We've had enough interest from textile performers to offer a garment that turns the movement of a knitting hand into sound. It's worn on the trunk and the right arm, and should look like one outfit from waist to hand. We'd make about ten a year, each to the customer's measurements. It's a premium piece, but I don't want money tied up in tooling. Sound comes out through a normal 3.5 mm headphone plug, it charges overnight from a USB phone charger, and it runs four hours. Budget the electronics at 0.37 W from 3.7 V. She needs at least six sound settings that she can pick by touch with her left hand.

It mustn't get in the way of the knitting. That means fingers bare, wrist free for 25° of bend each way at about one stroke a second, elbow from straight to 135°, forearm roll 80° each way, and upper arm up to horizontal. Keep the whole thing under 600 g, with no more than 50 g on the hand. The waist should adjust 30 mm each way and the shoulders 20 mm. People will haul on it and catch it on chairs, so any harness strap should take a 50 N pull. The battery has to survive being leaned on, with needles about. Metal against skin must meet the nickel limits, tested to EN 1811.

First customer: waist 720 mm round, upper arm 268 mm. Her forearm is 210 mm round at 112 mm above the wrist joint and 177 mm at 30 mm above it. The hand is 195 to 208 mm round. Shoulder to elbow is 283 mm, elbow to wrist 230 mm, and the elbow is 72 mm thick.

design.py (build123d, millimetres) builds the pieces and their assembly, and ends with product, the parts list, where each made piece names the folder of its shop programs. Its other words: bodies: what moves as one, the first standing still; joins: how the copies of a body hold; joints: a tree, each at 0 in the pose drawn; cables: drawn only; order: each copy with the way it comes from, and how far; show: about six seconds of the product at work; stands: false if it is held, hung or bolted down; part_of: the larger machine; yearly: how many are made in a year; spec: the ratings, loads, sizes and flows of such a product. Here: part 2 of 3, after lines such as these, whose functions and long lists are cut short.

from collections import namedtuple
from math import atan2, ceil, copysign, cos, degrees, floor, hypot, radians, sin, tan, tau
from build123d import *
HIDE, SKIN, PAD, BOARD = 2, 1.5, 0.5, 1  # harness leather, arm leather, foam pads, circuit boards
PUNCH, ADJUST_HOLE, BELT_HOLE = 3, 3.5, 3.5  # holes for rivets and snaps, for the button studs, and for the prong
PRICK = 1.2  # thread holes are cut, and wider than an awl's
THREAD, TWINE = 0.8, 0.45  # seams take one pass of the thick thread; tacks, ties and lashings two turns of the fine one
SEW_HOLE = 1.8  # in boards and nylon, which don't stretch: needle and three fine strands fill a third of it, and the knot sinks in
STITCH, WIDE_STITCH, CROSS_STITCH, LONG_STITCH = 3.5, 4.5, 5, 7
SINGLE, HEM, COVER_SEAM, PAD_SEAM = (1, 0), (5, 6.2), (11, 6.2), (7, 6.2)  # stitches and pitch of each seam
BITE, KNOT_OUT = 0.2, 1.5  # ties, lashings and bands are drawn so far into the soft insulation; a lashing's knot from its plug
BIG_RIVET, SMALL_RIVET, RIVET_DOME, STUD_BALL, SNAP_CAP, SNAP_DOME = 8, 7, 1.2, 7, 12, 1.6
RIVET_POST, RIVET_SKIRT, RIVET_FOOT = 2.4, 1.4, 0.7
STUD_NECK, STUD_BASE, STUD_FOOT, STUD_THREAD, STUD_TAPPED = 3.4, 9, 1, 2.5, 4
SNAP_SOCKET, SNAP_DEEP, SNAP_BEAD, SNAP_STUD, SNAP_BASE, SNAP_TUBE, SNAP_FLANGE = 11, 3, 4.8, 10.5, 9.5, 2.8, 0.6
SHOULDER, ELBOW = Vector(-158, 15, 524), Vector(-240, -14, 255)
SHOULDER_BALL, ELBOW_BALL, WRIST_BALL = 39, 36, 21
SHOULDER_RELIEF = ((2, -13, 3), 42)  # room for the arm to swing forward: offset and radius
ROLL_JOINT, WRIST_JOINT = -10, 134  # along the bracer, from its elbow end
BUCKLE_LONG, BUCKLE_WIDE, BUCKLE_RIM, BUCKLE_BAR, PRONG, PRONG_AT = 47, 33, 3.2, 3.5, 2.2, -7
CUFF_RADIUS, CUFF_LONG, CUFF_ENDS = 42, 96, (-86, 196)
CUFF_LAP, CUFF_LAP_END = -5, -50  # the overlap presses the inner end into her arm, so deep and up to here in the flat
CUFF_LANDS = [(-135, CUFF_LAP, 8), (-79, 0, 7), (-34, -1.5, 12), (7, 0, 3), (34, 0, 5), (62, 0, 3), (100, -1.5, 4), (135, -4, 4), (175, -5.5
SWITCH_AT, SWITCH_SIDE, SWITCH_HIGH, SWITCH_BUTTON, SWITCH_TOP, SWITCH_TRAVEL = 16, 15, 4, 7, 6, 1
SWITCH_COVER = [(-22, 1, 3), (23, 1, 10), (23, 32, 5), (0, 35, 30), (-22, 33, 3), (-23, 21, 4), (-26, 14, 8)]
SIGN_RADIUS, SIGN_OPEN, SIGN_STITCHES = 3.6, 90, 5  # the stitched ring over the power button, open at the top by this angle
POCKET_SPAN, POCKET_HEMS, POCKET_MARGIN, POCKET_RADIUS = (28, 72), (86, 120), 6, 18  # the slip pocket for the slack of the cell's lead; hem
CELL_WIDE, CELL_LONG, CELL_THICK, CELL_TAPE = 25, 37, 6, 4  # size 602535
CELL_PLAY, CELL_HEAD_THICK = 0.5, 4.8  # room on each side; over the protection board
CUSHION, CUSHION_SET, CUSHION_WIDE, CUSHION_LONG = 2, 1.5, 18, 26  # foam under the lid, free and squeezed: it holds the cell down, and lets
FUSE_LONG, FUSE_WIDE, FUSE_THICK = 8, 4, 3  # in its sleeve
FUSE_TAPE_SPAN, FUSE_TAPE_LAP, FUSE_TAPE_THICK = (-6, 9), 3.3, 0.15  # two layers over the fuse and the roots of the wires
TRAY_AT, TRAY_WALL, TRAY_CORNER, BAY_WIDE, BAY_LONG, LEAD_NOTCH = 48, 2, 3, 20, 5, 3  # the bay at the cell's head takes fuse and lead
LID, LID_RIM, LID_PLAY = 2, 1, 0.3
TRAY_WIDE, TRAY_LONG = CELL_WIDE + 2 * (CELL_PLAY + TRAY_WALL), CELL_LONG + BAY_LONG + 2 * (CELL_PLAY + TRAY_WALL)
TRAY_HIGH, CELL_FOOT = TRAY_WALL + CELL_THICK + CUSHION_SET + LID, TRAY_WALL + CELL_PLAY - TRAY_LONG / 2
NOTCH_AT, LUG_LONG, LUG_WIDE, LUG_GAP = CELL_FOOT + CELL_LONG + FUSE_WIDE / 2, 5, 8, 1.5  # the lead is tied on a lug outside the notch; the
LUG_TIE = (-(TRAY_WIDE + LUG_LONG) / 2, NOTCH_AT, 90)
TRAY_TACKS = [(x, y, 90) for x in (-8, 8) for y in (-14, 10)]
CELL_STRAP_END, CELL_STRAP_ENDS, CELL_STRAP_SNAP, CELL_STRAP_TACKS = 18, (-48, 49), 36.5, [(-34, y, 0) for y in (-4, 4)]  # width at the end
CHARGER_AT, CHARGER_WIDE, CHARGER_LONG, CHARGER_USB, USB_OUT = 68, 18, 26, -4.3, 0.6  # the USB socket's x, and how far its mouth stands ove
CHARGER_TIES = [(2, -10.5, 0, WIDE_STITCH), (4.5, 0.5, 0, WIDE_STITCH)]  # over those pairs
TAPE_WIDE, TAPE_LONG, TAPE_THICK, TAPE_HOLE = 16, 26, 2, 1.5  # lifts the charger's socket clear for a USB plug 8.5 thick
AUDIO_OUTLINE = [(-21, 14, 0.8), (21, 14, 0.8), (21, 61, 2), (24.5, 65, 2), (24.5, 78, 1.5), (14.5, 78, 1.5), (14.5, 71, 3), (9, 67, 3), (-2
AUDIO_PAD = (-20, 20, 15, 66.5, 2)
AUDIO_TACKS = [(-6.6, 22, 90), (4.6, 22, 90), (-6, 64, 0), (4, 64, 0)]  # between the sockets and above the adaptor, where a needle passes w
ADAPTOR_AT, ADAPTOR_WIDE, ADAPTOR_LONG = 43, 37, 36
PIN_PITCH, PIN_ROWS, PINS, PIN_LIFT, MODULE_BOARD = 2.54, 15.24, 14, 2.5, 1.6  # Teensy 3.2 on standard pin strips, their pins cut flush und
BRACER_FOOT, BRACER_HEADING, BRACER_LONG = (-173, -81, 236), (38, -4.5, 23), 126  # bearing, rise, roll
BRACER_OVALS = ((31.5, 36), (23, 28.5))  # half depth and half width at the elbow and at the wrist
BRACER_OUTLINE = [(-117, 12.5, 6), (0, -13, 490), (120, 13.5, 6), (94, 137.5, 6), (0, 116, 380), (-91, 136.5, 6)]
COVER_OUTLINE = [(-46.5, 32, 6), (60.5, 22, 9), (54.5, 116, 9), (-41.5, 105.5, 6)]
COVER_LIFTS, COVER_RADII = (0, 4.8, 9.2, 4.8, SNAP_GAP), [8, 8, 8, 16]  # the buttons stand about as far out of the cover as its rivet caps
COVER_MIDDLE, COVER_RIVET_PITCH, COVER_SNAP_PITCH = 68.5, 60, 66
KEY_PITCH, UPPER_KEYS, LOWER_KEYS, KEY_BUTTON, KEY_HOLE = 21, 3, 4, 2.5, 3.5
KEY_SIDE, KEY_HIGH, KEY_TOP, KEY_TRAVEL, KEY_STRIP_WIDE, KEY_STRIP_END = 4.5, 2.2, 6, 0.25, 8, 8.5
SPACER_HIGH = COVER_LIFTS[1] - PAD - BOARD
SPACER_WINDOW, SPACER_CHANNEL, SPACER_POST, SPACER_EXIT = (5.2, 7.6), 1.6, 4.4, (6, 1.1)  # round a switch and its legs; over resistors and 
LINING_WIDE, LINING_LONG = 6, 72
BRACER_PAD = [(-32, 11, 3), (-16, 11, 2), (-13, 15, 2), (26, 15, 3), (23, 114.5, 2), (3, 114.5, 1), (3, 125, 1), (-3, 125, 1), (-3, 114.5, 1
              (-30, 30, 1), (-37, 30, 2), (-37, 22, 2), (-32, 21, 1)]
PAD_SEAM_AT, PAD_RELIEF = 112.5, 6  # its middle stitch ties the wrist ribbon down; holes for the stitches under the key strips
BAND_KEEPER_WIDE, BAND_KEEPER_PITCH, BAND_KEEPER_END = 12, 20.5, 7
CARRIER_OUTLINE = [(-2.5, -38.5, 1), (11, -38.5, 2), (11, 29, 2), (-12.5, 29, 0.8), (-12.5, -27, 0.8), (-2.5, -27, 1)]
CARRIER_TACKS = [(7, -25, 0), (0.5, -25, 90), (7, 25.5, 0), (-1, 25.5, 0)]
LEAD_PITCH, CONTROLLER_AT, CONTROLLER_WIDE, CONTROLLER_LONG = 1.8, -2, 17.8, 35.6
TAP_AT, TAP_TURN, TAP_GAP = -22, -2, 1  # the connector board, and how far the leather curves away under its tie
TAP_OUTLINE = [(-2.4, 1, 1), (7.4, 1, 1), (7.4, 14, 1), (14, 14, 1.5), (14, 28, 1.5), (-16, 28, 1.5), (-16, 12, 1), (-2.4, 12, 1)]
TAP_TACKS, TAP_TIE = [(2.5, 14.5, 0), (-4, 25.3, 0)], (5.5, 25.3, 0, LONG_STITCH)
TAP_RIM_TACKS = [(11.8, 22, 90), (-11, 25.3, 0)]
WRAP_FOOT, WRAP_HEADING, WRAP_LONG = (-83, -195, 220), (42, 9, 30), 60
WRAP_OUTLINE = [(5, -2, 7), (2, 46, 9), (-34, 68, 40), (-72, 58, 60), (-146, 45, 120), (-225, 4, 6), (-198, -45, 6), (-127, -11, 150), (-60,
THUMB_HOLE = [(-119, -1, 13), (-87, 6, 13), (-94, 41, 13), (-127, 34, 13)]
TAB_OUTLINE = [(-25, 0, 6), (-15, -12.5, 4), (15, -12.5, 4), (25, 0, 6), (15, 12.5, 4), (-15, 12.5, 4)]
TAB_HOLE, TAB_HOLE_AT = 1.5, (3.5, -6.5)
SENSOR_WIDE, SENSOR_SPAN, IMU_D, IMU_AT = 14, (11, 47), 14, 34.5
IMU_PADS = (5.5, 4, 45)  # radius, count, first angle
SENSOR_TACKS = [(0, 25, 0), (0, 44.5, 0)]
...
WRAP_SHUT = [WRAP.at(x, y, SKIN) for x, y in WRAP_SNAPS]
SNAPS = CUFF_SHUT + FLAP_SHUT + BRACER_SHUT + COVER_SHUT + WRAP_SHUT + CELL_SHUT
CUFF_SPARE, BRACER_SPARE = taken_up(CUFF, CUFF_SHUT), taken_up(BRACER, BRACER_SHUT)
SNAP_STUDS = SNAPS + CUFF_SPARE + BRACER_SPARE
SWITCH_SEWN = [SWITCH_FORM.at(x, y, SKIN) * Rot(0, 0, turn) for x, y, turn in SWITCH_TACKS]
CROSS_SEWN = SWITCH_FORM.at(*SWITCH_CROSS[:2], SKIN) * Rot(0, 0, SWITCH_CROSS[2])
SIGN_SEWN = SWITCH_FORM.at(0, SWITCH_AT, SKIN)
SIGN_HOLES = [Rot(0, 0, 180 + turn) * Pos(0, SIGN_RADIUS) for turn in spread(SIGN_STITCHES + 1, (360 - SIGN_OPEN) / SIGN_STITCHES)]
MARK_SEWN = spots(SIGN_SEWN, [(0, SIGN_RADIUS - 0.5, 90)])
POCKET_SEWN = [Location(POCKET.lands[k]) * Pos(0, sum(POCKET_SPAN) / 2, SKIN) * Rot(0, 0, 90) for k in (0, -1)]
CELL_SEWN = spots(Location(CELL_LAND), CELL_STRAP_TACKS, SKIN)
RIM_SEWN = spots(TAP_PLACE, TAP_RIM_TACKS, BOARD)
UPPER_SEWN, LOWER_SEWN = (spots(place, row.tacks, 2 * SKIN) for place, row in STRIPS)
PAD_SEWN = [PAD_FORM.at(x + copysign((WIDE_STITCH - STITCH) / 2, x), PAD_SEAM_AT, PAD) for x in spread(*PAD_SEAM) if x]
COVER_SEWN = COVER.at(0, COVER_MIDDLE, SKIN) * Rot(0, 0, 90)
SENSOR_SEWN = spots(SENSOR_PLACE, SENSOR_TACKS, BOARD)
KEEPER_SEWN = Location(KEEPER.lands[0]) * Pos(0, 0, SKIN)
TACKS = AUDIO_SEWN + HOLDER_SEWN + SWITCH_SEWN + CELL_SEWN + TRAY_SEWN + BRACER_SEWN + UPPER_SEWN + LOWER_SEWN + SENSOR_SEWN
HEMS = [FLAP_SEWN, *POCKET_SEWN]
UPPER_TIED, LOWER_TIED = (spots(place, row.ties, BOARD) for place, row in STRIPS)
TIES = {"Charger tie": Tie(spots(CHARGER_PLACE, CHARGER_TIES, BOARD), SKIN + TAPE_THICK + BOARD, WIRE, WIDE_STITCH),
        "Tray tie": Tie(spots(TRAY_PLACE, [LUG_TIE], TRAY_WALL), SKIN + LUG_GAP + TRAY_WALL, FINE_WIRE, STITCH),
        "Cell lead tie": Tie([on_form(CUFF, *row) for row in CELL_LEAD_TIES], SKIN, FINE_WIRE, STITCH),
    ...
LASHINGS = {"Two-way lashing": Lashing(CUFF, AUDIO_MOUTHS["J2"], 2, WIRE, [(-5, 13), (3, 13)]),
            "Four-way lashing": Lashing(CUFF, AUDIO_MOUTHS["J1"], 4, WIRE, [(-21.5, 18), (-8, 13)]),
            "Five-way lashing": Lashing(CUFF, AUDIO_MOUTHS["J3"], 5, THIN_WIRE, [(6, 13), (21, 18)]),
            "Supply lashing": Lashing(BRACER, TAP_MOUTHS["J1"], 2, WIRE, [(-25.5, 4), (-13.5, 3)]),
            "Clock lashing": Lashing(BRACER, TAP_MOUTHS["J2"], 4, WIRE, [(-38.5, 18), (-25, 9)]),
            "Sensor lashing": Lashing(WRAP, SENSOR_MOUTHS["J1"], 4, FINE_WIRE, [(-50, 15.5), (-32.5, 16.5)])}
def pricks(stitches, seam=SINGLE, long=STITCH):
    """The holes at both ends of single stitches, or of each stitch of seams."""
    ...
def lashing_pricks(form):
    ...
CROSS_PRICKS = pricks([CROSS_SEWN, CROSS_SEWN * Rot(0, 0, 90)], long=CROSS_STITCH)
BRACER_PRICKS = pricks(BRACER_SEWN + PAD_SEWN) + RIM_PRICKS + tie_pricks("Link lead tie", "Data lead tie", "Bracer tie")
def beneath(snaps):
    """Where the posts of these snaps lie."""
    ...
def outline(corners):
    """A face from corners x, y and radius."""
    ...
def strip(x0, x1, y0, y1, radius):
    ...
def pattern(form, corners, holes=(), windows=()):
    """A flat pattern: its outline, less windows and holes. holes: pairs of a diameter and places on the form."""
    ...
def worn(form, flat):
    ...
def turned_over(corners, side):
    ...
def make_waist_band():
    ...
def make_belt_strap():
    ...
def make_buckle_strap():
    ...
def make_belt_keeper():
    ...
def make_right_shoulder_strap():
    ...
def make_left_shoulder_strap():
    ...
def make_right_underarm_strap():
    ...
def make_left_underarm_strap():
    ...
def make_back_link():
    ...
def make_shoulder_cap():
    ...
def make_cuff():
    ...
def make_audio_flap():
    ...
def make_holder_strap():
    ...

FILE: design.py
def switch_cover_pattern():
    return pattern(SWITCH_FORM, SWITCH_COVER, [(PRICK, pricks(SWITCH_SEWN + MARK_SEWN) + CROSS_PRICKS + [SIGN_SEWN * hole for hole in SIGN_HOLES])])


def make_switch_cover():
    return worn(SWITCH_FORM, switch_cover_pattern())


def lead_pocket_pattern():
    """Open at the top: the cell's lead is tucked in, and lies flat on the inner side of the arm."""
    far = POCKET.under(POCKET_SEWN[1])[0]
    return pattern(POCKET, strip(-POCKET_MARGIN, far + POCKET_MARGIN, *POCKET_SPAN, 3), [(PRICK, pricks(POCKET_SEWN, HEM))])


def make_lead_pocket():
    return worn(POCKET, lead_pocket_pattern())


def cell_strap_pattern():
    """Carries the tray's lid. With its snap open it folds down, and a worn cell lifts straight out of the tray once the ties of its lead are snipped."""
    edge = [(CELL_STRAP_ENDS[0], -CELL_STRAP_END / 2, 4), (-TRAY_LONG / 2, -TRAY_WIDE / 2, 10), (TRAY_LONG / 2, -TRAY_WIDE / 2, 10), (CELL_STRAP_ENDS[1], -CELL_STRAP_END / 2, 6)]
    return pattern(CELL_STRAP, edge + turned_over(edge, -1)[::-1], [(PUNCH, CELL_SHUT), (PRICK, pricks(CELL_SEWN))])


def make_cell_strap():
    return worn(CELL_STRAP, cell_strap_pattern())


def bracer_pattern():
    punched = BRACER_SHUT + beneath(BRACER_SHUT + BRACER_SPARE + COVER_SHUT) + COVER_SET + ELBOW_SET + WRIST_SET
    return pattern(BRACER, BRACER_OUTLINE, [(PUNCH, punched), (PRICK, BRACER_PRICKS + lashing_pricks(BRACER))])


def make_bracer():
    return worn(BRACER, bracer_pattern())


def bracer_cover_pattern():
    buttons = [key * Pos(0, 0, COVER_LIFTS[1] + SKIN / 2 - PAD - BOARD) for key in KEYS]  # where they pass the leather
    return pattern(COVER, COVER_OUTLINE, [(PUNCH, COVER_SET + COVER_SHUT), (KEY_HOLE, buttons), (PRICK, pricks([COVER_SEWN], COVER_SEAM))])


def make_bracer_cover():
    return worn(COVER, bracer_cover_pattern())


def lead_keeper_pattern(form, rivets):
    """A pointed band that presses a ribbon flat between two rivets."""
    half, far = BAND_KEEPER_WIDE / 2, form.under(rivets[1])[0]
    corners = [(-BAND_KEEPER_END - 1, 0, 3), (-2, -half, 5), (far + 2, -half, 5), (far + BAND_KEEPER_END + 1, 0, 3), (far + 2, half, 5), (-2, half, 5)]
    return pattern(form, corners, [(PUNCH, rivets)])


def make_elbow_band():
    return worn(ELBOW_KEEPER, lead_keeper_pattern(ELBOW_KEEPER, ELBOW_SET))


def make_wrist_band():
    return worn(WRIST_KEEPER, lead_keeper_pattern(WRIST_KEEPER, WRIST_SET))


def hand_wrap_pattern():
    return pattern(WRAP, WRAP_OUTLINE, [(PUNCH, WRAP_SHUT + beneath(WRAP_SHUT) + TAB_SET), (PRICK, pricks(SENSOR_SEWN) + lashing_pricks(WRAP))], [THUMB_HOLE])


def make_hand_wrap():
    return worn(WRAP, hand_wrap_pattern())


def sensor_tab_pattern():
    return pattern(TAB, TAB_OUTLINE, [(PUNCH, TAB_SET), (TAB_HOLE, [TAB.at(*TAB_HOLE_AT)])])


def make_sensor_tab():
    return worn(TAB, sensor_tab_pattern())


# ---------------------------------------------------------------- insulating pads

def sewn_face(corners, tacks=(), seam=SINGLE, hole=PRICK):
    """A flat outline with the holes of its stitches. A tack that is longer than a stitch has its length after its turn."""
    with BuildSketch() as flat:
        add(outline(corners))
        for tack in tacks:
            with Locations(*pricks(spots(Location(), [tack]), seam, *tack[3:])):
                Circle(hole / 2, mode=Mode.SUBTRACT)
    return flat.sketch


def slab(face, thick):
    with BuildPart() as piece:
        extrude(face, amount=thick, dir=UP)
    return piece.part


def audio_pad_pattern():
    return sewn_face(strip(*AUDIO_PAD), AUDIO_TACKS)


def make_audio_pad():
    return slab(audio_pad_pattern(), PAD)


def tape_pad_pattern():
    """Double-sided foam tape under the charger."""
    return sewn_face(strip(-TAPE_WIDE / 2, TAPE_WIDE / 2, -TAPE_LONG / 2, TAPE_LONG / 2, 1), CHARGER_TIES, hole=TAPE_HOLE)


def make_tape_pad():
    return slab(tape_pad_pattern(), TAPE_THICK)


def cell_cushion_pattern():
    return outline(strip(-CUSHION_WIDE / 2, CUSHION_WIDE / 2, -CUSHION_LONG / 2, CUSHION_LONG / 2, 2))


def make_cell_cushion():
    return slab(cell_cushion_pattern(), CUSHION)


def bracer_pad_pattern():
    return pattern(PAD_FORM, BRACER_PAD, [(PRICK, BRACER_PRICKS), (PAD_RELIEF, UPPER_SEWN + LOWER_SEWN + UPPER_TIED + LOWER_TIED)])


def make_bracer_pad():
    return worn(PAD_FORM, bracer_pad_pattern())


def cover_lining_pattern():
    return sewn_face(strip(-LINING_WIDE / 2, LINING_WIDE / 2, -LINING_LONG / 2, LINING_LONG / 2, 2), [(0, 0, 90)], COVER_SEAM)


def make_cover_lining():
    return slab(cover_lining_pattern(), PAD)


def sensor_pad_pattern():
    return sewn_face(strip(-SENSOR_WIDE / 2, SENSOR_WIDE / 2, *SENSOR_SPAN, 2), SENSOR_TACKS)


def make_sensor_pad():
    return slab(sensor_pad_pattern(), PAD)


# ---------------------------------------------------------------- the cell's case

def make_cell_tray():
    """Sewn on while it is empty; the thread lies in grooves, below the cell."""
    head = CELL_FOOT + CELL_LONG
    with BuildPart() as tray:
        with BuildSketch():
            RectangleRounded(TRAY_WIDE, TRAY_LONG, TRAY_CORNER)
        extrude(amount=TRAY_HIGH)
        chamfer(tray.edges().group_by(Axis.Z)[0], 0.6)
        with BuildSketch(), Locations((-TRAY_WIDE / 2, NOTCH_AT)):  # the lug
            RectangleRounded(2 * LUG_LONG, LUG_WIDE, 1.5)
        extrude(amount=TRAY_WALL)
        with BuildSketch(Plane.XY.offset(TRAY_WALL)):
            with Locations((0, CELL_FOOT + CELL_LONG / 2)):
                RectangleRounded(CELL_WIDE + 2 * CELL_PLAY, CELL_LONG + 2 * CELL_PLAY, 1)
            with Locations((0, head + CELL_PLAY)):
                RectangleRounded(BAY_WIDE, 2 * BAY_LONG, 1)
        extrude(amount=TRAY_HIGH, mode=Mode.SUBTRACT)
        with BuildSketch(Plane.XY.offset(TRAY_HIGH - LID)):  # the lid's rebate
            RectangleRounded(TRAY_WIDE - 2 * LID_RIM, TRAY_LONG - 2 * LID_RIM, TRAY_CORNER - LID_RIM)
        extrude(amount=LID, mode=Mode.SUBTRACT)
        with Locations((-TRAY_WIDE / 2, NOTCH_AT, TRAY_WALL)):
            Box(TRAY_WIDE - BAY_WIDE + 1, LEAD_NOTCH, TRAY_HIGH, align=ON, mode=Mode.SUBTRACT)
        with BuildSketch(Plane.XY.offset(SKIN)), Locations(*spots(Location(), TRAY_TACKS)):
            SlotCenterToCenter(STITCH, 2 * PRICK)
        extrude(amount=TRAY_WALL, mode=Mode.SUBTRACT)
        with Locations(*pricks(spots(Location(), [*TRAY_TACKS, LUG_TIE]))):
            Hole(SEW_HOLE / 2)
    return tray.part


def make_cell_lid():
    inset = LID_RIM + LID_PLAY
    with BuildPart() as lid:
        with BuildSketch():
            RectangleRounded(TRAY_WIDE - 2 * inset, TRAY_LONG - 2 * inset, TRAY_CORNER - LID_RIM)
        extrude(amount=LID)
    return lid.part


# ---------------------------------------------------------------- the keys' spacers

def key_strip_outline(row):
    end = row.keys[-1] + KEY_STRIP_END
    return strip(-KEY_STRIP_WIDE / 2, KEY_STRIP_WIDE / 2, -end, end, 1.5)


def key_spacer(row, slope=None):
    """Stands on its key strip and carries the cover at the buttons' height. slope: the plane in which the cover falls away over one edge."""
    groove = 2 * SKIN - BOARD
    with BuildPart() as spacer:
        Box(2 * KEY_STRIP_WIDE, (len(row.keys) + 1) * KEY_PITCH, SPACER_HIGH, align=ON)
        if slope:
            split(bisect_by=slope, keep=Keep.BOTTOM)
            fillet(spacer.edges().group_by(Axis.Z)[-1].sort_by(Axis.X)[0], COVER_RADII[0])
        extrude(outline(key_strip_outline(row)), amount=SPACER_HIGH, dir=UP, mode=Mode.INTERSECT)
        with BuildSketch(), Locations(*[(0, y) for y in row.keys]):
            RectangleRounded(*SPACER_WINDOW, 0.5)
        extrude(amount=SPACER_HIGH, mode=Mode.SUBTRACT)
        with BuildSketch():
            Rectangle(SPACER_WINDOW[0], row.keys[-1] - row.keys[0])
            with Locations(*spots(Location(), row.tacks)):
                Rectangle(KEY_STRIP_WIDE, SPACER_POST, mode=Mode.SUBTRACT)
        extrude(amount=SPACER_CHANNEL, mode=Mode.SUBTRACT)
        with Locations(*row.exits):
            Box(KEY_STRIP_WIDE / 2, *SPACER_EXIT, align=ON, mode=Mode.SUBTRACT)
        with BuildSketch(Plane.XY.offset(groove)), Locations(*spots(Location(), row.tacks)):  # the thread lies below the glued face
            SlotCenterToCenter(STITCH, SEW_HOLE)
        extrude(amount=SPACER_HIGH, mode=Mode.SUBTRACT)
        with Locations(*pricks(spots(Location(), row.tacks))):
            Hole(SEW_HOLE / 2)
    return spacer.part


def make_upper_key_spacer():
    return key_spacer(UPPER_STRIP, Plane((UPPER_STRIP_PLACE * Pos(0, 0, BOARD)).inverse() * Location(COVER.lands[0])))


def make_lower_key_spacer():
    return key_spacer(LOWER_STRIP)


# ---------------------------------------------------------------- the maker's boards, bare

SENSOR_OUTLINE = strip(-SENSOR_WIDE / 2, SENSOR_WIDE / 2, *SENSOR_SPAN, 1)
CHARGER_OUTLINE = strip(-CHARGER_WIDE / 2, CHARGER_WIDE / 2, -CHARGER_LONG / 2, CHARGER_LONG / 2, 1)


def bare_board(corners, tacks):
    return slab(sewn_face(corners, tacks, hole=SEW_HOLE), BOARD)


def make_audio_carrier():
    return bare_board(AUDIO_OUTLINE, AUDIO_TACKS)


def make_charger():
    return bare_board(CHARGER_OUTLINE, CHARGER_TIES)


def make_controller_carrier():
    return bare_board(CARRIER_OUTLINE, CARRIER_TACKS)


def make_connector_board():
    return bare_board(TAP_OUTLINE, [*TAP_TACKS, *TAP_RIM_TACKS, TAP_TIE])


def make_upper_key_strip():
    return bare_board(key_strip_outline(UPPER_STRIP), UPPER_STRIP.tacks + UPPER_STRIP.ties)


def make_lower_key_strip():
    return bare_board(key_strip_outline(LOWER_STRIP), LOWER_STRIP.tacks + LOWER_STRIP.ties)


def make_sensor_carrier():
    return bare_board(SENSOR_OUTLINE, SENSOR_TACKS)


# ---------------------------------------------------------------- bought: leather hardware and thread

def make_rivet_cap(diameter):
    with BuildPart() as cap:
        Cylinder(diameter / 2, RIVET_DOME, align=ON)
        fillet(cap.edges().group_by(Axis.Z)[-1], RIVET_DOME - 0.2)
        Cylinder(PUNCH / 2 - 0.05, RIVET_SKIRT, align=BELOW)
        Cylinder(RIVET_POST / 2, RIVET_SKIRT, align=BELOW, mode=Mode.SUBTRACT)
    return cap.part


def make_rivet_stem(diameter, grip):
    with BuildPart() as stem:
        with Locations((0, 0, -grip)):
            Cylinder(diameter / 2, RIVET_FOOT, align=BELOW)
            fillet(stem.edges().group_by(Axis.Z)[0], RIVET_FOOT - 0.1)
            Cylinder(PUNCH / 2 - 0.05, grip - RIVET_SKIRT - 0.1, align=ON)
            Cylinder(RIVET_POST / 2 + 0.02, grip, align=ON)  # swollen in the cap by setting
    return stem.part


def make_button_stud():
    """The shoulder strap is buttoned over its ball by hand. z = 0 is the grain side of the underarm strap."""
    middle = STUD_FOOT + HIDE + STUD_BALL / 2
    with BuildPart() as stud:
        Cylinder(STUD_BASE / 2, STUD_FOOT, align=ON)
        fillet(stud.edges().group_by(Axis.Z)[-1], 0.7 * STUD_FOOT)
        Cylinder(STUD_NECK / 2, middle, align=ON)
        with Locations((0, 0, middle)):
            Sphere(STUD_BALL / 2)
        Cylinder(STUD_THREAD / 2, STUD_TAPPED, align=ON, mode=Mode.SUBTRACT)
    return stud.part


def make_stud_screw():
    with BuildPart() as screw:
        with Locations((0, 0, -HIDE)):
            Cylinder(STUD_BASE / 2, STUD_FOOT, align=BELOW)
            fillet(screw.edges().group_by(Axis.Z)[0], 0.7 * STUD_FOOT)
            Cylinder(STUD_THREAD / 2, HIDE + STUD_TAPPED - 1, align=ON)
        with Locations((0, 0, -HIDE - STUD_FOOT)):
            Box(STUD_BASE + 1, 0.7, STUD_FOOT, mode=Mode.SUBTRACT)
    return screw.part


def make_snap_cap():
    with BuildPart() as cap:
        Cylinder(SNAP_CAP / 2, SNAP_DOME, align=ON)
        fillet(cap.edges().group_by(Axis.Z)[-1], SNAP_DOME * 0.85)
        Cylinder(SNAP_TUBE / 2, SKIN + 0.4, align=BELOW)
    return cap.part


def make_snap_socket():
    with BuildPart() as socket:
        with Locations((0, 0, -SKIN)):
            Cylinder(SNAP_SOCKET / 2, SNAP_DEEP / 2, align=BELOW)
            fillet(socket.edges(), 0.22 * SNAP_DEEP)
            Cylinder(SNAP_BEAD / 2 + 0.9, SNAP_DEEP, align=BELOW)
            fillet(socket.edges().group_by(Axis.Z)[0], 0.4)
            Cylinder(SNAP_TUBE / 2 + 0.03, SNAP_DEEP, align=BELOW, mode=Mode.SUBTRACT)
        with Locations((0, 0, -SKIN - 0.4)):
            Cylinder(SNAP_BEAD / 2 + 0.08, SNAP_DEEP, align=BELOW, mode=Mode.SUBTRACT)
    return socket.part

def make_snap_stud():
    tall = SNAP_DEEP - 1
    with BuildPart() as stud:
        with Locations((0, 0, -SKIN - SNAP_DEEP + tall)):
            Cylinder(SNAP_BEAD / 2, 0.6 * tall, align=BELOW)
            fillet(stud.edges(), 0.28 * tall)
            Cylinder(SNAP_BEAD / 2 - 0.35, tall, align=BELOW)
        with Locations((0, 0, -SKIN - SNAP_DEEP)):
            Cylinder(SNAP_STUD / 2, SNAP_FLANGE, align=BELOW)
        fillet(stud.edges().group_by(Axis.Z)[0], 0.25)
        Cylinder(SNAP_TUBE / 2 + 0.03, 8 * SNAP_DEEP, mode=Mode.SUBTRACT)
    return stud.part


def make_snap_post():
    with BuildPart() as post:
        with Locations((0, 0, -SNAP_THROUGH)):
            Cylinder(SNAP_BASE / 2, SNAP_FLANGE, align=BELOW)
            fillet(post.edges().group_by(Axis.Z)[0], 0.35)
            Cylinder(SNAP_TUBE / 2, SKIN + SNAP_DEEP - SNAP_FLANGE, align=ON)
            Cylinder(SNAP_TUBE / 2 - 0.35, 8 * SNAP_DEEP, mode=Mode.SUBTRACT)
    return post.part


def make_buckle_frame():
    """A centre-bar buckle for a 25 mm strap; z = 0 is the flesh side of the band."""
    x, y, seat = BUCKLE_LONG / 2, BUCKLE_WIDE / 2, 4 * HIDE
    bowed = lambda a, b, radius: [(-a + 1, -b, radius), (a - 1, -b, radius), (a + 0.5, 0, 60), (a - 1, b, radius), (-a + 1, b, radius), (-a - 0.5, 0, 60)]
    with BuildPart() as frame:
        with BuildSketch(Plane.XY.offset(seat)):
            add(outline(bowed(x, y, 3)))
            add(outline(bowed(x - BUCKLE_RIM, y - BUCKLE_RIM, 1.2)), mode=Mode.SUBTRACT)
        extrude(amount=BUCKLE_RIM - 0.4, dir=UP)
        fillet(frame.edges().group_by(Axis.Z)[-1], 1)
        for side in (-1, 1):  # the cheeks that carry the bar
            with BuildSketch(Plane.XZ.offset(side * (y - BUCKLE_RIM - 0.1))):
                add(outline([(-13, seat + 0.5, 0), (0, -2, 3.5), (13, seat + 0.5, 0)]))
            extrude(amount=side * (BUCKLE_RIM - 0.4))
        with Locations(Pos(0, 0, HIDE) * Rot(90, 0, 0)):
            Cylinder(BUCKLE_BAR / 2, BUCKLE_WIDE - BUCKLE_RIM)
    return frame.part


def make_buckle_prong():
    top = 4 * HIDE + BUCKLE_RIM - 0.4 + PRONG / 2
    with BuildPart() as prong:
        with BuildLine(Plane.XZ) as wire:
            FilletPolyline((-BUCKLE_BAR / 2 - 0.6, HIDE), (PRONG_AT + 0.6, HIDE + 2), (PRONG_AT - 0.6, top), (-BUCKLE_LONG / 2 + 1, top), radius=2.2)
        with BuildSketch(Plane(wire.line @ 0, z_dir=wire.line % 0)):
            Circle(PRONG / 2)
        sweep()
        fillet(prong.faces().sort_by(Axis.X)[0].edges(), 0.8)
        with Locations(Pos(0, 0, HIDE) * Rot(90, 0, 0)):
            Cylinder(BUCKLE_BAR / 2 + 1.5, PRONG + 0.4)
            Cylinder(BUCKLE_BAR / 2 + 0.03, PRONG + 0.4, mode=Mode.SUBTRACT)
    return prong.part


def make_tack(depth, turns=(0,), long=STITCH, rise=0):
    """One stitch through layers this thick, and over wires that rise above them; at two angles it makes a cross.
    The fine thread goes round twice, side by side, and its reef knot is drawn into a hole."""
    with BuildPart() as tack:
        for turn in turns:
            with BuildSketch(Plane.XZ.rotated((0, 0, turn))), Locations((0, (rise - depth) / 2)):
                RectangleRounded(long + TWINE, depth + rise + 2 * TWINE, 0.4)
                Rectangle(long - TWINE, depth + rise, mode=Mode.SUBTRACT)
            extrude(amount=TWINE, both=True)
    return tack.part


def make_tie(name):
    tie = TIES[name]
    return make_tack(tie.depth, long=tie.long, rise=tie.wire - BITE)


def make_lashing(name):
    """Sewn through the leather beside a plug; both ends run along the plug, round its corners, and are hitched tight round each wire."""
    form, mouth, ways, wire, holes = LASHINGS[name]
    cord, grip = 0.7 * TWINE, (wire - BITE) / 2
    end, half = PH.setback - PH.plug_out, sleeve(PH, ways)[0] / 2 + cord
    leather = lambda x, y, lift: (mouth.inverse() * form.at(x, y, lift)).position
    legs = [[Vector(side * ((ways - 1) * PH.pitch / 2 + grip + TWINE / 2), end - KNOT_OUT, PH.high / 2), Vector(side * half, end - cord, PH.high / 3),
             leather(*hole, SKIN + cord), leather(*hole, -cord)] for side, hole in zip((-1, 1), holes)]
    with BuildPart() as lashing:
        with BuildLine() as path:
            FilletPolyline(*legs[0], leather(*[(a + b) / 2 for a, b in zip(*holes)], -2 * cord), *legs[1][::-1], radius=TWINE)
        with BuildSketch(Plane(path.line @ 0, z_dir=path.line % 0)):
            Circle(cord)
        sweep()
        knot = Plane((0, end - KNOT_OUT, PH.high / 2), (1, 0, 0), (0, -1, 0))
        with BuildSketch(knot):
            Rectangle((ways - 1) * PH.pitch, 2 * TWINE)
            with GridLocations(PH.pitch, 0, ways, 1):
                Circle(grip + TWINE)
        extrude(amount=TWINE, both=True)
        with Locations(knot), GridLocations(PH.pitch, 0, ways, 1):
            Cylinder(grip, KNOT_OUT, mode=Mode.SUBTRACT)
    return lashing.part


def make_sign_stitch():
    """A back-stitched ring, which with a tack in its gap marks the power button."""
    with BuildPart() as sign:
        with BuildLine() as ring:
            CenterArc((0, 0), SIGN_RADIUS, 90 + SIGN_OPEN / 2, 360 - SIGN_OPEN)
        with BuildSketch(Plane(ring.line @ 0, x_dir=UP.cross(ring.line % 0), z_dir=ring.line % 0)), Locations((0, TWINE / 2), (0, -SKIN - TWINE / 2)):
            Rectangle(THREAD, TWINE)
        sweep()
        with Locations(*[hole * Pos(0, 0, -SKIN / 2) for hole in SIGN_HOLES]):
            Cylinder(0.45 * THREAD, SKIN + 2 * TWINE)
    return sign.part


def make_seam(count, pitch, depth):
    """A running stitch through layers this thick, locked at both ends by a back-stitch and a knot."""
    ends = [x + end for x in spread(count, pitch) for end in spread(2, STITCH)]
    with BuildPart() as seam:
        with BuildSketch(Plane.XZ):
            with Locations(*[(x, -depth / 2) for x in ends]):
                Rectangle(0.5, depth + 1)
            with Locations(*[(x, 0.25) for x in spread(count, pitch)]):
                Rectangle(STITCH, 0.5)
            with Locations(*[(x, -depth - 0.25) for x in spread(count - 1, pitch)]):
                Rectangle(pitch - STITCH, 0.5)
            with Locations(*[(x, -depth - 0.25) for x in spread(2, (count - 1) * pitch)]):
                Rectangle(STITCH, 0.5)
        extrude(amount=THREAD / 2, both=True)
    return seam.part


# ---------------------------------------------------------------- bought: electronics, for the most part

def plug_room(series, ways):
    """Width, depth and height of a socket's mouth."""
    return (ways - 1) * series.pitch + series.walls - 0.8 * series.pitch, 0.7 * series.deep, series.high - 1


def sleeve(series, ways):
    """Width and height of a plug outside its socket."""
    wide, _, high = plug_room(series, ways)
    return wide + 0.4 * series.pitch, high + 0.2 * series.pitch


def make_socket(series, ways):
    """A side-entry JST socket. The board's top is z = 0, its edge y = 0."""
    wide, deep, high = plug_room(series, ways)
    with BuildPart() as socket:
        with Locations((0, series.setback + series.deep / 2, 0)):
            Box((ways - 1) * series.pitch + series.walls, series.deep, series.high, align=ON)
        chamfer(socket.edges().filter_by(Axis.Y).group_by(Axis.Z)[-1], 0.25)
        with Locations((0, series.setback + deep / 2, series.high / 2)):
            Box(wide, deep, high, mode=Mode.SUBTRACT)
        with Locations(*[(x, series.setback + series.deep + series.pitch / 4, 0) for x in spread(ways, series.pitch)]):
            Box(series.pitch / 4, series.pitch / 2, 0.3, align=ON)
    return socket.part


def make_plug(series, ways):
    """The crimp housing in that socket, with the sleeve that eases its wires."""
    wide, deep, high = plug_room(series, ways)
    outer_wide, outer_high = sleeve(series, ways)
    with BuildPart() as plug:
        with Locations((0, series.setback - series.plug_out / 2, series.high / 2)):
            Box(outer_wide, series.plug_out, outer_high)
        fillet(plug.edges().filter_by(Axis.Y), 0.3 * series.pitch)
        with Locations((0, series.setback + deep / 2, series.high / 2)):
            Box(wide + PLUG_GRIP, deep, high + PLUG_GRIP)
        with Locations(*[Pos(x, series.setback - series.plug_out, series.high / 2) * Rot(90, 0, 0) for x in spread(ways, series.pitch)]):
            Cylinder(0.35 * series.pitch, series.pitch, mode=Mode.SUBTRACT)
    return plug.part


def header_holes():
    return GridLocations(PIN_ROWS, PIN_PITCH, 2, PINS)


def make_controller():
    with BuildPart() as board:
        Box(CONTROLLER_WIDE, CONTROLLER_LONG, MODULE_BOARD, align=ON)
        with header_holes():
            Hole(0.5)
        with GridLocations(PIN_ROWS, 0, 2, 1):
            Box(2.4, PINS * PIN_PITCH, PIN_LIFT, align=BELOW)  # the pin strips
    return board.part


def make_controller_chip():
    with BuildPart() as chip:
        with Locations((0, -1, MODULE_BOARD)):
            Box(10, 10, 1.4, align=ON)
        chamfer(chip.edges().group_by(Axis.Z)[-1], 0.3)
    return chip.part


def make_usb_socket():
    """Micro-B, mouth toward -y at y = 0."""
    with BuildPart() as socket:
        with Locations((0, 2.5, 0)):
            Box(7.5, 5, 2.5, align=ON)
        fillet(socket.edges().filter_by(Axis.Y), 0.6)
        with Locations((0, 1.75, 1.25)):
            Box(6.9, 3.5, 1.85, mode=Mode.SUBTRACT)
            Box(5, 3.5, 0.6)
    return socket.part


def make_audio_adaptor():
    with BuildPart() as board:
        with BuildSketch():
            RectangleRounded(ADAPTOR_WIDE, ADAPTOR_LONG, 1)
            with header_holes():
                Circle(0.5, mode=Mode.SUBTRACT)
            with Locations((15, 15), (-15, 15), (-15, -15)):
                Circle(1.6, mode=Mode.SUBTRACT)
        extrude(amount=MODULE_BOARD)
        with GridLocations(PIN_ROWS, 0, 2, 1):
            Box(2.4, PINS * PIN_PITCH, PIN_LIFT, align=BELOW)  # the pin strips
    return board.part


def make_audio_jack():
    with BuildPart() as jack:
        with Locations((-1, ADAPTOR_LONG / 2 - 6, MODULE_BOARD)):
            Box(6, 12, 4.8, align=ON)
        with Locations(Pos(-1, ADAPTOR_LONG / 2, MODULE_BOARD + 2.4) * Rot(90, 0, 0)):
            Cylinder(2.3, 4)
            Cylinder(1.8, 22, mode=Mode.SUBTRACT)  # 3.5 mm stereo plug
    return jack.part


def make_codec():
    with BuildPart() as codec:
        with Locations((0, 1.5, MODULE_BOARD)):
            Box(5, 5, 0.9, align=ON)
    return codec.part


def make_card_slot():
    with BuildPart() as slot:
        with Locations((0, 7 - ADAPTOR_LONG / 2, MODULE_BOARD)):
            Box(13, 14, 1.8, align=ON)
        with Locations((0, 6 - ADAPTOR_LONG / 2, MODULE_BOARD + 0.9)):
            Box(11.2, 12, 0.9, mode=Mode.SUBTRACT)  # microSD; the garment uses no card
    return slot.part


def make_motion_sensor():
    with BuildPart() as sensor:
        Cylinder(IMU_D / 2, 0.8, align=ON)
        with PolarLocations(*IMU_PADS):
            Hole(0.6)
        with Locations((0, 0, 0.8)):
            Box(4, 4, 0.9, align=ON)
    return sensor.part


def make_cell():
    with BuildPart() as cell:
        with Locations((0, (CELL_LONG - CELL_TAPE) / 2, 0)):
            Box(CELL_WIDE, CELL_LONG - CELL_TAPE, CELL_THICK, align=ON)
        fillet(cell.edges().filter_by(Axis.Y), CELL_THICK * 0.3)
        chamfer(cell.faces().sort_by(Axis.Y)[0].edges(), 0.4)
    return cell.part


def make_cell_tape():
    with BuildPart() as tape:
        with Locations((0, CELL_LONG - CELL_TAPE / 2, CELL_THICK / 2)):
            Box(CELL_WIDE - 1.5, CELL_TAPE, CELL_HEAD_THICK)
        fillet(tape.edges().filter_by(Axis.X), CELL_THICK * 0.12)
    return tape.part


def make_cell_fuse():
    with BuildPart() as fuse:
        Box(FUSE_LONG, FUSE_WIDE, FUSE_THICK)
        fillet(fuse.edges().filter_by(Axis.X), 0.3 * FUSE_THICK)
    return fuse.part


def make_fuse_tape():
    """Folded over the cell's head: it binds the fuse and the roots of the wires to the protection board."""
    side = [(-2 * FUSE_TAPE_LAP, CELL_HEAD_THICK / 2, 0.5), (-0.5, CELL_HEAD_THICK / 2, 0.7), (FUSE_WIDE, 0.45 * FUSE_THICK, 0.3 * FUSE_THICK)]
    bound = outline(side + turned_over(side, -1)[::-1])
    with BuildPart() as tape:
        with BuildSketch(Plane.YZ.offset(FUSE_TAPE_SPAN[0])):
            offset(bound, FUSE_TAPE_THICK)
            add(bound, mode=Mode.SUBTRACT)
            split(bisect_by=Plane.YZ.offset(-FUSE_TAPE_LAP))
        extrude(amount=FUSE_TAPE_SPAN[1] - FUSE_TAPE_SPAN[0], dir=(1, 0, 0))
    return tape.part


def make_switch_body(side, high, button, travel):
    with BuildPart() as body:
        Box(side, side, high, align=ON)
        chamfer(body.edges().filter_by(Axis.Z), side / 15)
        with Locations((0, 0, high)):
            Hole(button / 2 + 0.04, high / 2 + travel)
    return body.part


def make_switch_button(high, button, top):
    with BuildPart() as knob:
        with Locations((0, 0, high / 2)):
            Cylinder(button / 2, top - high / 2, align=ON)
        fillet(knob.edges().group_by(Axis.Z)[-1], button / 8)
    return knob.part


# ---------------------------------------------------------------- the wearer and her work

def smooth(rows):
    """The rows, with one more between each two on a smooth curve."""
    ends = [tuple(2 * a - b for a, b in zip(*pair)) for pair in (rows[:2], rows[:-3:-1])]
    longer = [ends[0], *rows, ends[1]]
    halves = [tuple((9 * (b + c) - a - d) / 16 for a, b, c, d in zip(*longer[k:k + 4])) for k in range(len(rows) - 1)]
    return [row for pair in zip(rows, halves) for row in pair] + rows[-1:]


def trunk(rows):
    """A smooth body along z, from rows of z, middle x, half width, front y, back y and fullness."""
    def section(z, x, half, front, back, n):
        bend = lambda v, t: copysign(abs(v) ** (1 if cos(t) > 0 else 2 / n), v)
        side = max((front + back) / 2, back - 0.52 * half)
        turns = [(k + 0.5) * tau / 20 for k in range(20)]
        points = [(x + half * bend(sin(t), t), side + bend(cos(t), t) * (back - side if cos(t) > 0 else side - front), z) for t in turns]
        return Wire([Edge.make_spline(points, periodic=True, parameters=list(range(21)))])

    return Solid.make_loft([section(*row) for row in smooth(rows)])


def ovals(rows):
    """A smooth body along z, from rows of z, middle x and y, and both half sizes."""
    ring = lambda z, x, y, a, b: [(x - a * cos(k * tau / 12), y + b * sin(k * tau / 12), z) for k in range(12)]
    return Solid.make_loft([Wire([Edge.make_spline(ring(*row), periodic=True, parameters=list(range(13)))]) for row in rows])


def digit(root, tip, *points):
    """A finger or a limb through points, with a round tip."""
    path = Edge.make_spline([Vector(p) for p in points])
    across = (path % 0).cross(path % 1).normalized()
    ring = lambda origin, way, radius: Wire.make_circle(radius, Plane(origin, across - way * across.dot(way), way))
    rings = [ring(path @ (k / 9), path % (k / 9), root + (tip - root) * k / 9) for k in range(10)]
    rings += [ring(path @ 1 + (path % 1) * tip * sin(radians(a)), path % 1, tip * cos(radians(a))) for a in (30, 55, 78)]
    return Solid.make_loft(rings)


def ball(centre, radius):
    return Solid.make_sphere(radius).moved(Pos(centre))


def dent(land, low, high):
    """Where a flat land of a module presses the flesh flat, between two of its y."""
    return Location(land) * Pos(-25, low, 0.1) * Solid.make_box(50, high - low, 10)


WRIST = BRACER_AXIS.from_local_coords((0, 0, WRIST_JOINT))
NEEDLE_PLACES = [Location(Plane(tip, z_dir=Vector(point) - Vector(tip))) for tip, point in NEEDLES]


def make_torso():
    with BuildPart() as torso:
        add(trunk(TORSO))
        add([ball(SHOULDER, SHOULDER_BALL + 0.05), ball(SHOULDER + SHOULDER_RELIEF[0], SHOULDER_RELIEF[1]), ball(LEFT_SHOULDER, SHOULDER_BALL)], mode=Mode.SUBTRACT)
    return torso.part


def make_upper_arm():
    pressing = [*[land for land, (_, lift, _) in zip(CUFF.lands, CUFF_LANDS) if lift < 0], Plane(CUFF.at(CUFF_LAP_END, 0))]
    with BuildPart() as arm:
        add(Location(CUFF_AXIS) * ovals(UPPER_ARM))
        add(ball(SHOULDER, SHOULDER_BALL))
        add([ball(ELBOW, ELBOW_BALL + 0.05), *[dent(land, 0, CUFF_LONG) for land in pressing]], mode=Mode.SUBTRACT)
    return arm.part


def make_elbow():
    with BuildPart() as elbow:
        add(Location(BRACER_AXIS) * ovals(ELBOW_END))
        add(ball(ELBOW, ELBOW_BALL))
        with Locations(Location(BRACER_AXIS) * Pos(0, 0, ROLL_JOINT)):
            Cylinder(12, 30, align=ON)
    return elbow.part


def make_forearm():
    (a0, b0), (a1, b1) = [(a + SQUEEZE, b + SQUEEZE) for a, b in BRACER_OVALS]
    rows = [(z, 0, 0, a0 + (a1 - a0) * z / BRACER_LONG, b0 + (b1 - b0) * z / BRACER_LONG) for z in (ROLL_JOINT, BRACER_LONG / 2, BRACER_LONG + 2)]
    with BuildPart() as forearm:
        add(ovals(rows))
        add([Location(BRACER_AXIS).inverse() * dent(land, 0, BRACER_LONG + 5) for land in BRACER.lands[:3]], mode=Mode.SUBTRACT)
        add(ball((0, 0, WRIST_JOINT), WRIST_BALL + 0.05), mode=Mode.SUBTRACT)
        with Locations((0, 0, ROLL_JOINT)):
            Cylinder(12.05, 31, align=ON, mode=Mode.SUBTRACT)
    return forearm.part


def make_wrist():
    with BuildPart() as wrist:
        Sphere(WRIST_BALL)
    return wrist.part


def make_needle():
    with BuildPart() as needle:
        Cone(0.6, NEEDLE / 2, 14, align=ON)
        with Locations((0, 0, 14)):
            Cylinder(NEEDLE / 2, NEEDLE_LONG - 14, align=ON)
    return needle.part


def make_palm():
    with BuildPart() as palm:
        add(ovals(HAND))
        for k in (0, 2, 3, 4, 5):
            add(Location(WRAP_AXIS).inverse() * dent(WRAP.lands[k], 0, WRAP_LONG), mode=Mode.SUBTRACT)
    return palm.part


def make_thumb():
    with BuildPart() as thumb:
        add(digit(*RIGHT_THUMB))
        add([make_palm(), Location(WRAP_AXIS).inverse() * NEEDLE_PLACES[0] * make_needle()], mode=Mode.SUBTRACT)
    return thumb.part


def make_hand():
    with BuildPart() as hand:
        add(make_palm())
        for finger in RIGHT_FINGERS:
            add(digit(*finger))
        add(ball(WRAP_AXIS.to_local_coords(WRIST), WRIST_BALL + 0.05), mode=Mode.SUBTRACT)
        add(Location(WRAP_AXIS).inverse() * NEEDLE_PLACES[0] * make_needle(), mode=Mode.SUBTRACT)
    return hand.part


def make_left_arm():
    between = lambda a, b: (Vector(a), (Vector(a) + Vector(b)) / 2 + Vector(LEFT_BOW), Vector(b))
    hand = Location(limb(LEFT_WRIST, *LEFT_HAND_HEADING))
    with BuildPart() as arm:
        add([ball(LEFT_SHOULDER, SHOULDER_BALL), ball(LEFT_ELBOW, ELBOW_BALL)])
        add(digit(36, 31, *between(LEFT_SHOULDER, LEFT_ELBOW)))
        add(digit(33, 21, *between(LEFT_ELBOW, LEFT_WRIST)))
        add(hand * ovals(LEFT_HAND))
        for finger in LEFT_FINGERS:
            add(hand * digit(*finger))
    return arm.part


def make_knitting():
    with BuildPart() as swatch:
        with BuildSketch(Plane.XZ.offset(-KNITTING_AT)):
            add(outline(KNITTING))
        extrude(amount=KNITTING_THICK / 2, both=True)
        add(NEEDLE_PLACES[1] * make_needle(), mode=Mode.SUBTRACT)
    return swatch.part


if __name__ == "__main__":
    big_cap, small_cap = make_rivet_cap(BIG_RIVET), make_rivet_cap(SMALL_RIVET)
    big_stem, long_stem, small_stem = make_rivet_stem(BIG_RIVET, 2 * HIDE), make_rivet_stem(BIG_RIVET, 3 * HIDE), make_rivet_stem(SMALL_RIVET, 2 * SKIN)
    copies = lambda piece, places: [place * piece for place in places]
    connectors = lambda make, kind: copies(make(*CONNECTORS[kind]), MOUTHS[kind])
    ties = lambda name: copies(make_tie(name), TIES[name].seats)
    lashing = lambda name: LASHINGS[name].mouth * make_lashing(name)
    assembly = Compound(children=[
        make_torso(),  # Wearer torso-1
        make_left_arm(),  # Wearer left arm-1
        make_upper_arm(),  # Wearer upper arm-1
        make_elbow(),  # Wearer elbow-1
        Location(BRACER_AXIS) * make_forearm(),  # Wearer forearm-1
        Pos(WRIST) * make_wrist(),  # Wearer wrist-1
        Location(WRAP_AXIS) * make_hand(),  # Wearer hand-1
        Location(WRAP_AXIS) * make_thumb(),  # Wearer thumb-1
        *copies(make_needle(), NEEDLE_PLACES),  # Knitting needle
        make_knitting(),  # Knitting-1
        BAND.place * make_waist_band(),  # Waist band-1
        BELT.place * make_belt_strap(),  # Belt strap-1
        BUCKLE_STRAP.place * make_buckle_strap(),  # Buckle strap-1
        KEEPER.place * make_belt_keeper(),  # Belt keeper-1
        BUCKLE_PLACE * make_buckle_frame(),  # Buckle frame-1
        BUCKLE_PLACE * make_buckle_prong(),  # Buckle prong-1
        LINK.place * make_back_link(),  # Back link-1
        RIGHT_STRAP.place * make_right_shoulder_strap(),  # Right shoulder strap-1
        LEFT_STRAP.place * make_left_shoulder_strap(),  # Left shoulder strap-1
        RIGHT_ARMPIT.place * make_right_underarm_strap(),  # Right underarm strap-1
        LEFT_ARMPIT.place * make_left_underarm_strap(),  # Left underarm strap-1
        CAP.place * make_shoulder_cap(),  # Shoulder cap-1
        *copies(big_cap, BIG_RIVETS + BUCKLE_SET),  # Big rivet cap
        *copies(big_stem, BIG_RIVETS),  # Big rivet stem
        *copies(long_stem, BUCKLE_SET),  # Long rivet stem
        *copies(make_button_stud(), BUTTON_STUDS),  # Button stud
        *copies(make_stud_screw(), BUTTON_STUDS),  # Stud screw
        CUFF.place * make_cuff(),  # Cuff-1
        FLAP.place * make_audio_flap(),  # Audio flap-1
        HOLDER.place * make_holder_strap(),  # Holder strap-1
        SWITCH_FORM.place * make_switch_cover(),  # Switch cover-1
        POCKET.place * make_lead_pocket(),  # Lead pocket-1
        CELL_STRAP.place * make_cell_strap(),  # Cell strap-1
        TRAY_PLACE * make_cell_tray(),  # Cell tray-1
        LID_PLACE * make_cell_lid(),  # Cell lid-1
        LID_PLACE * Pos(0, CELL_FOOT + (CELL_LONG - CELL_TAPE) / 2, -CUSHION) * make_cell_cushion(),  # Cell cushion-1
        Location(CUFF_GRAIN[2]) * make_audio_pad(),  # Audio pad-1
        CHARGER_PLACE * Pos(0, 0, -TAPE_THICK) * make_tape_pad(),  # Tape pad-1
        AUDIO_PLACE * make_audio_carrier(),  # Audio carrier-1
        ADAPTOR_PLACE * make_audio_adaptor(),  # Audio adaptor-1
        ADAPTOR_PLACE * make_audio_jack(),  # Audio jack-1
        ADAPTOR_PLACE * make_codec(),  # Codec-1
        ADAPTOR_PLACE * make_card_slot(),  # Card slot-1
        CELL_PLACE * make_cell(),  # Cell-1
        CELL_PLACE * make_cell_tape(),  # Cell protection-1
        FUSE_PLACE * make_cell_fuse(),  # Cell fuse-1
        CELL_HEAD * make_fuse_tape(),  # Fuse tape-1
        CHARGER_PLACE * make_charger(),  # Charger-1
        CHARGER_PLACE * Pos(CHARGER_USB, CHARGER_LONG / 2 + USB_OUT, BOARD) * Rot(0, 0, 180) * make_usb_socket(),  # Charger USB-1
        CELL_PLUG_PLACE * make_socket(*CONNECTORS["Charger"]),  # Charger socket-1
        CELL_PLUG_PLACE * make_plug(SLEEVED_SH, 3),  # Cell plug-1
        SWITCH_PLACE * make_switch_body(SWITCH_SIDE, SWITCH_HIGH, SWITCH_BUTTON, SWITCH_TRAVEL),  # Power switch-1
        SWITCH_PLACE * make_switch_button(SWITCH_HIGH, SWITCH_BUTTON, SWITCH_TOP),  # Power button-1
        BRACER.place * make_bracer(),  # Bracer-1
        COVER.place * make_bracer_cover(),  # Bracer cover-1
        ELBOW_KEEPER.place * make_elbow_band(),  # Elbow band-1
        WRIST_KEEPER.place * make_wrist_band(),  # Wrist band-1
        PAD_FORM.place * make_bracer_pad(),  # Bracer pad-1
        COVER.at(0, COVER_MIDDLE, -PAD) * make_cover_lining(),  # Cover lining-1
        CARRIER_PLACE * make_controller_carrier(),  # Controller carrier-1
        CONTROLLER_PLACE * make_controller(),  # Controller-1
        CONTROLLER_PLACE * make_controller_chip(),  # Controller chip-1
        CONTROLLER_PLACE * Pos(0, CONTROLLER_LONG / 2 + 0.5, MODULE_BOARD) * Rot(0, 0, 180) * make_usb_socket(),  # Controller USB-1
        TAP_PLACE * make_connector_board(),  # Connector board-1
        UPPER_STRIP_PLACE * make_upper_key_strip(),  # Upper key strip-1
        LOWER_STRIP_PLACE * make_lower_key_strip(),  # Lower key strip-1
        UPPER_STRIP_PLACE * Pos(0, 0, BOARD) * make_upper_key_spacer(),  # Upper key spacer-1
        LOWER_STRIP_PLACE * Pos(0, 0, BOARD) * make_lower_key_spacer(),  # Lower key spacer-1
        *copies(make_switch_body(KEY_SIDE, KEY_HIGH, KEY_BUTTON, KEY_TRAVEL), KEYS),  # Key switch
        *copies(make_switch_button(KEY_HIGH, KEY_BUTTON, KEY_TOP), KEYS),  # Key button
        WRAP.place * make_hand_wrap(),  # Hand wrap-1
        TAB.place * make_sensor_tab(),  # Sensor tab-1
        SENSOR_LAND * make_sensor_pad(),  # Sensor pad-1
        SENSOR_PLACE * make_sensor_carrier(),  # Sensor carrier-1
        SENSOR_PLACE * Pos(0, IMU_AT, BOARD) * make_motion_sensor(),  # Motion sensor-1
        *connectors(make_socket, "Two-way"),  # Two-way socket
        *connectors(make_plug, "Two-way"),  # Two-way plug
        *connectors(make_socket, "Four-way"),  # Four-way socket
        *connectors(make_plug, "Four-way"),  # Four-way plug
        *connectors(make_socket, "Five-way"),  # Five-way socket
        *connectors(make_plug, "Five-way"),  # Five-way plug
        *connectors(make_socket, "Low"),  # Low socket
        *connectors(make_plug, "Low"),  # Low plug
        *connectors(make_socket, "Key lead"),  # Key lead socket
        *connectors(make_plug, "Key lead"),  # Key lead plug
        *connectors(make_socket, "Wrist lead"),  # Wrist lead socket
        *connectors(make_plug, "Wrist lead"),  # Wrist lead plug
        *connectors(make_socket, "Link lead"),  # Link lead socket
        *connectors(make_plug, "Link lead"),  # Link lead plug
        *copies(small_cap, SMALL_RIVETS),  # Small rivet cap
        *copies(small_stem, SMALL_RIVETS),  # Small rivet stem

        *copies(make_snap_cap(), SNAPS),  # Snap cap
        *copies(make_snap_socket(), SNAPS),  # Snap socket
        *copies(make_snap_stud(), SNAP_STUDS),  # Snap stud
        *copies(make_snap_post(), SNAP_STUDS),  # Snap post
        *copies(make_tack(2 * SKIN), TACKS),  # Tack
        *copies(make_tack(SKIN), MARK_SEWN),  # Short tack
        *copies(make_tack(SKIN + TAP_GAP + PAD + BOARD), RIM_SEWN),  # Rim tack
        SIGN_SEWN * make_sign_stitch(),  # Sign stitch-1
        KEEPER_SEWN * make_tack(SKIN, long=LONG_STITCH),  # Keeper stitch-1
        *copies(make_tack(SKIN + PAD), PAD_SEWN),  # Pad tack
        CROSS_SEWN * make_tack(2 * SKIN, (0, 90), CROSS_STITCH),  # Cross stitch-1
        *copies(make_seam(*HEM, 2 * SKIN), HEMS),  # Hem seam
        COVER_SEWN * make_seam(*COVER_SEAM, SKIN + PAD),  # Cover seam-1
        *ties("Charger tie"),  # Charger tie
        *ties("Tray tie"),  # Tray tie
        *ties("Cell lead tie"),  # Cell lead tie
        *ties("Key lead tie"),  # Key lead tie
        *ties("Link lead tie"),  # Link lead tie
        *ties("Data lead tie"),  # Data lead tie
        *ties("Bracer tie"),  # Bracer tie
        lashing("Two-way lashing"),  # Two-way lashing-1
        lashing("Four-way lashing"),  # Four-way lashing-1
        lashing("Five-way lashing"),  # Five-way lashing-1
        lashing("Supply lashing"),  # Supply lashing-1
        lashing("Clock lashing"),  # Clock lashing-1
        lashing("Sensor lashing"),  # Sensor lashing-1
    ])


# ---------------------------------------------------------------- pieces

def made(material, finish, *names):
    return {name: {"folder": name.lower().replace(" ", "_"), "material": material, "finish": finish} for name in names}


def unit(sold_as, *parts, **more):
    """The pieces of one bought unit: name, material, finish and grams of each."""
    return {name: {"bought": sold_as, "material": material, "finish": finish, "grams": grams, **more} for name, material, finish, grams in parts}


def thread(name, colour, drawn, size=TWINE):
    """A length that is cut for one stitch or seam: twice its drawn path, and 100 mm for needle and knot, which are trimmed off."""
    return unit(f"waxed polyester thread {size} mm, {colour}, {2 * drawn + 100} mm", (name, "polyester thread", colour, round(drawn / 1000, 3)))


def housing(name, sold_as, grams):
    return unit(sold_as, (name, "PA6", WHITE, grams))


WHITE_HIDE, GUNMETAL, PEWTER, TEAL, FLESH = "#f0f3f7", "#4d5460 paint", "#737b88 paint", "#1f5a55", "#dcb9ae paint"
WHITE, BLACK = "white plastic", "black plastic"
NICKEL_FREE = "nickel-free to EN 1811"  # feet of rivets and snaps lie on her skin, and under a short top the buckle does too
BUTTON_STUD = f"button stud, 7 mm ball, with M2.5 screw, gunmetal, {NICKEL_FREE}"

pieces = {
    **made("leather", WHITE_HIDE, "Waist band", "Belt strap", "Buckle strap", "Belt keeper", "Back link", "Shoulder cap"),
    **made("leather", WHITE_HIDE, "Right shoulder strap", "Left shoulder strap", "Right underarm strap", "Left underarm strap"),
    **made("leather", WHITE_HIDE, "Cuff", "Audio flap", "Holder strap", "Switch cover", "Lead pocket", "Cell strap"),
    **made("leather", WHITE_HIDE, "Bracer", "Bracer cover", "Elbow band", "Wrist band", "Hand wrap", "Sensor tab"),
    **made("foam", WHITE_HIDE, "Audio pad", "Tape pad", "Bracer pad", "Cover lining", "Sensor pad", "Cell cushion"),
    **made("PA12", WHITE, "Cell tray", "Cell lid", "Upper key spacer", "Lower key spacer"),
    **made("FR4", TEAL, "Audio carrier"),
    **made("FR4", "red plastic", "Charger"),
    **made("FR4", "green", "Controller carrier"),
    **made("FR4", "#e0ad92", "Connector board"),
    **made("FR4", "white", "Upper key strip", "Lower key strip", "Sensor carrier"),
    **unit(f"centre-bar buckle for a 25 mm strap, gunmetal, {NICKEL_FREE}", ("Buckle frame", "zinc", GUNMETAL, 14), ("Buckle prong", "steel", PEWTER, 1.2)),
    **unit(f"double-cap rivet 8 mm, gunmetal, posts 6 and 8 mm, {NICKEL_FREE}",
           ("Big rivet cap", "brass", GUNMETAL, 0.25), ("Big rivet stem", "brass", GUNMETAL, 0.3), ("Long rivet stem", "brass", GUNMETAL, 0.35)),
    **unit(f"double-cap rivet 7 mm, pewter colour, post 5 mm, {NICKEL_FREE}", ("Small rivet cap", "brass", PEWTER, 0.2), ("Small rivet stem", "brass", PEWTER, 0.2)),
    **unit(BUTTON_STUD, ("Button stud", "brass", GUNMETAL, 2), threads=[{"male": False, "d": STUD_THREAD, "pitch": 0.45, "from": [0, 0, 0], "to": [0, 0, STUD_TAPPED]}]),
    **unit(BUTTON_STUD, ("Stud screw", "brass", GUNMETAL, 0.7), threads=[{"male": True, "d": STUD_THREAD, "pitch": 0.45, "from": [0, 0, -HIDE], "to": [0, 0, STUD_TAPPED - 1]}]),
    **unit(f"press stud 12 mm, four parts, gunmetal cap, {NICKEL_FREE}, set in 1.5 mm leather",
           ("Snap cap", "brass", GUNMETAL, 0.55), ("Snap socket", "brass", PEWTER, 0.65), ("Snap stud", "brass", PEWTER, 0.5), ("Snap post", "brass", PEWTER, 0.4)),
    **thread("Tack", "black", 15), **thread("Short tack", "black", 15), **thread("Pad tack", "white", 15), **thread("Keeper stitch", "white", 20),
    **thread("Rim tack", "black", 20), **thread("Cross stitch", "black", 35),
    **thread("Sign stitch", "black", 45, THREAD), **thread("Hem seam", "black", 70, THREAD), **thread("Cover seam", "black", 125, THREAD),
    **{name: piece for tie in TIES for name, piece in thread(tie, "white", 25).items()},
    **{name: piece for lashing in LASHINGS for name, piece in thread(lashing, "white", 80).items()},
    **unit("Teensy 3.2 controller module with pin strips, 72 MHz, 3.3 V 40 mA", ("Controller", "FR4", "green", 3.6), ("Controller chip", "epoxy", BLACK, 0.4), ("Controller USB", "steel", "nickel", 0.3)),
    **unit("Teensy audio adaptor with pin strips, SGTL5000 codec, 3.5 mm headphone jack, 3.3 V 25 mA",
           ("Audio adaptor", "FR4", TEAL, 6.4), ("Audio jack", "PA6", WHITE, 0.7), ("Codec", "epoxy", BLACK, 0.1), ("Card slot", "steel", "nickel", 0.6)),
    **unit("sewable gyroscope and accelerometer module 14 mm, I2C, 3.3 V 6 mA", ("Motion sensor", "FR4", BLACK, 0.6)),
    **unit("lithium pouch cell 602535, 3.7 V, 0.5 Ah, with protection board and thermistor",
           ("Cell", "cell in aluminium foil", "aluminium", 8.9), ("Cell protection", "polyimide tape over a board", "yellow", 0.8)),
    **unit("resettable fuse, holds 250 mA, trips at 500 mA, 16 V, in a shrink sleeve", ("Cell fuse", "polymer in a sleeve", BLACK, 0.2)),
    **unit("adhesive polyimide tape 15 mm wide, 35 mm", ("Fuse tape", "polyimide film", "yellow", 0.05)),
    **unit("micro-USB B socket Molex 105017-0001, with through-hole legs, 1.8 A", ("Charger USB", "steel", "nickel", 0.3)),
    **unit("latching push switch 15 x 15 x 6 with leads, on-off, 14 V 0.5 A", ("Power switch", "PA6", BLACK, 1.2), ("Power button", "silicone", "black", 0.2)),
    **unit("tactile switch 4.5 x 4.5 x 6, surface mount, 12 V 50 mA, 1.6 N", ("Key switch", "PA6", BLACK, 0.1), ("Key button", "POM", "dark grey plastic", 0.02)),
    **housing("Four-way socket", "JST PH socket S4B-PH-SM4-TB, 2 A", 0.6), **housing("Four-way plug", "JST PH plug PHR-4 with sleeve, 2 A", 0.5),
    **housing("Two-way socket", "JST PH socket S2B-PH-SM4-TB, 2 A", 0.4), **housing("Two-way plug", "JST PH plug PHR-2 with sleeve, 2 A", 0.3),
    **housing("Five-way socket", "JST PH socket S5B-PH-SM4-TB, 2 A", 0.7), **housing("Five-way plug", "JST PH plug PHR-5 with sleeve, 2 A", 0.6),
    **housing("Low socket", "JST ZH socket S5B-ZR-SM4A-TF, 1 A", 0.3), **housing("Low plug", "JST ZH plug ZHR-5, 1 A", 0.1),
    **housing("Key lead socket", "JST SH socket SM02B-SRSS-TB, 1 A", 0.06), **housing("Key lead plug", "JST SH plug SHR-02V-S, 1 A", 0.02),
    **housing("Wrist lead socket", "JST SH socket SM04B-SRSS-TB, 1 A", 0.1), **housing("Wrist lead plug", "JST SH plug SHR-04V-S, 1 A", 0.04),
    **housing("Link lead socket", "JST SH socket SM06B-SRSS-TB, 1 A", 0.14), **housing("Link lead plug", "JST SH plug SHR-06V-S, 1 A", 0.05),
    **housing("Charger socket", "JST SH socket SM03B-SRSS-TB, 1 A", 0.08), **housing("Cell plug", "JST SH plug SHR-03V-S with sleeve, 1 A", 0.1),
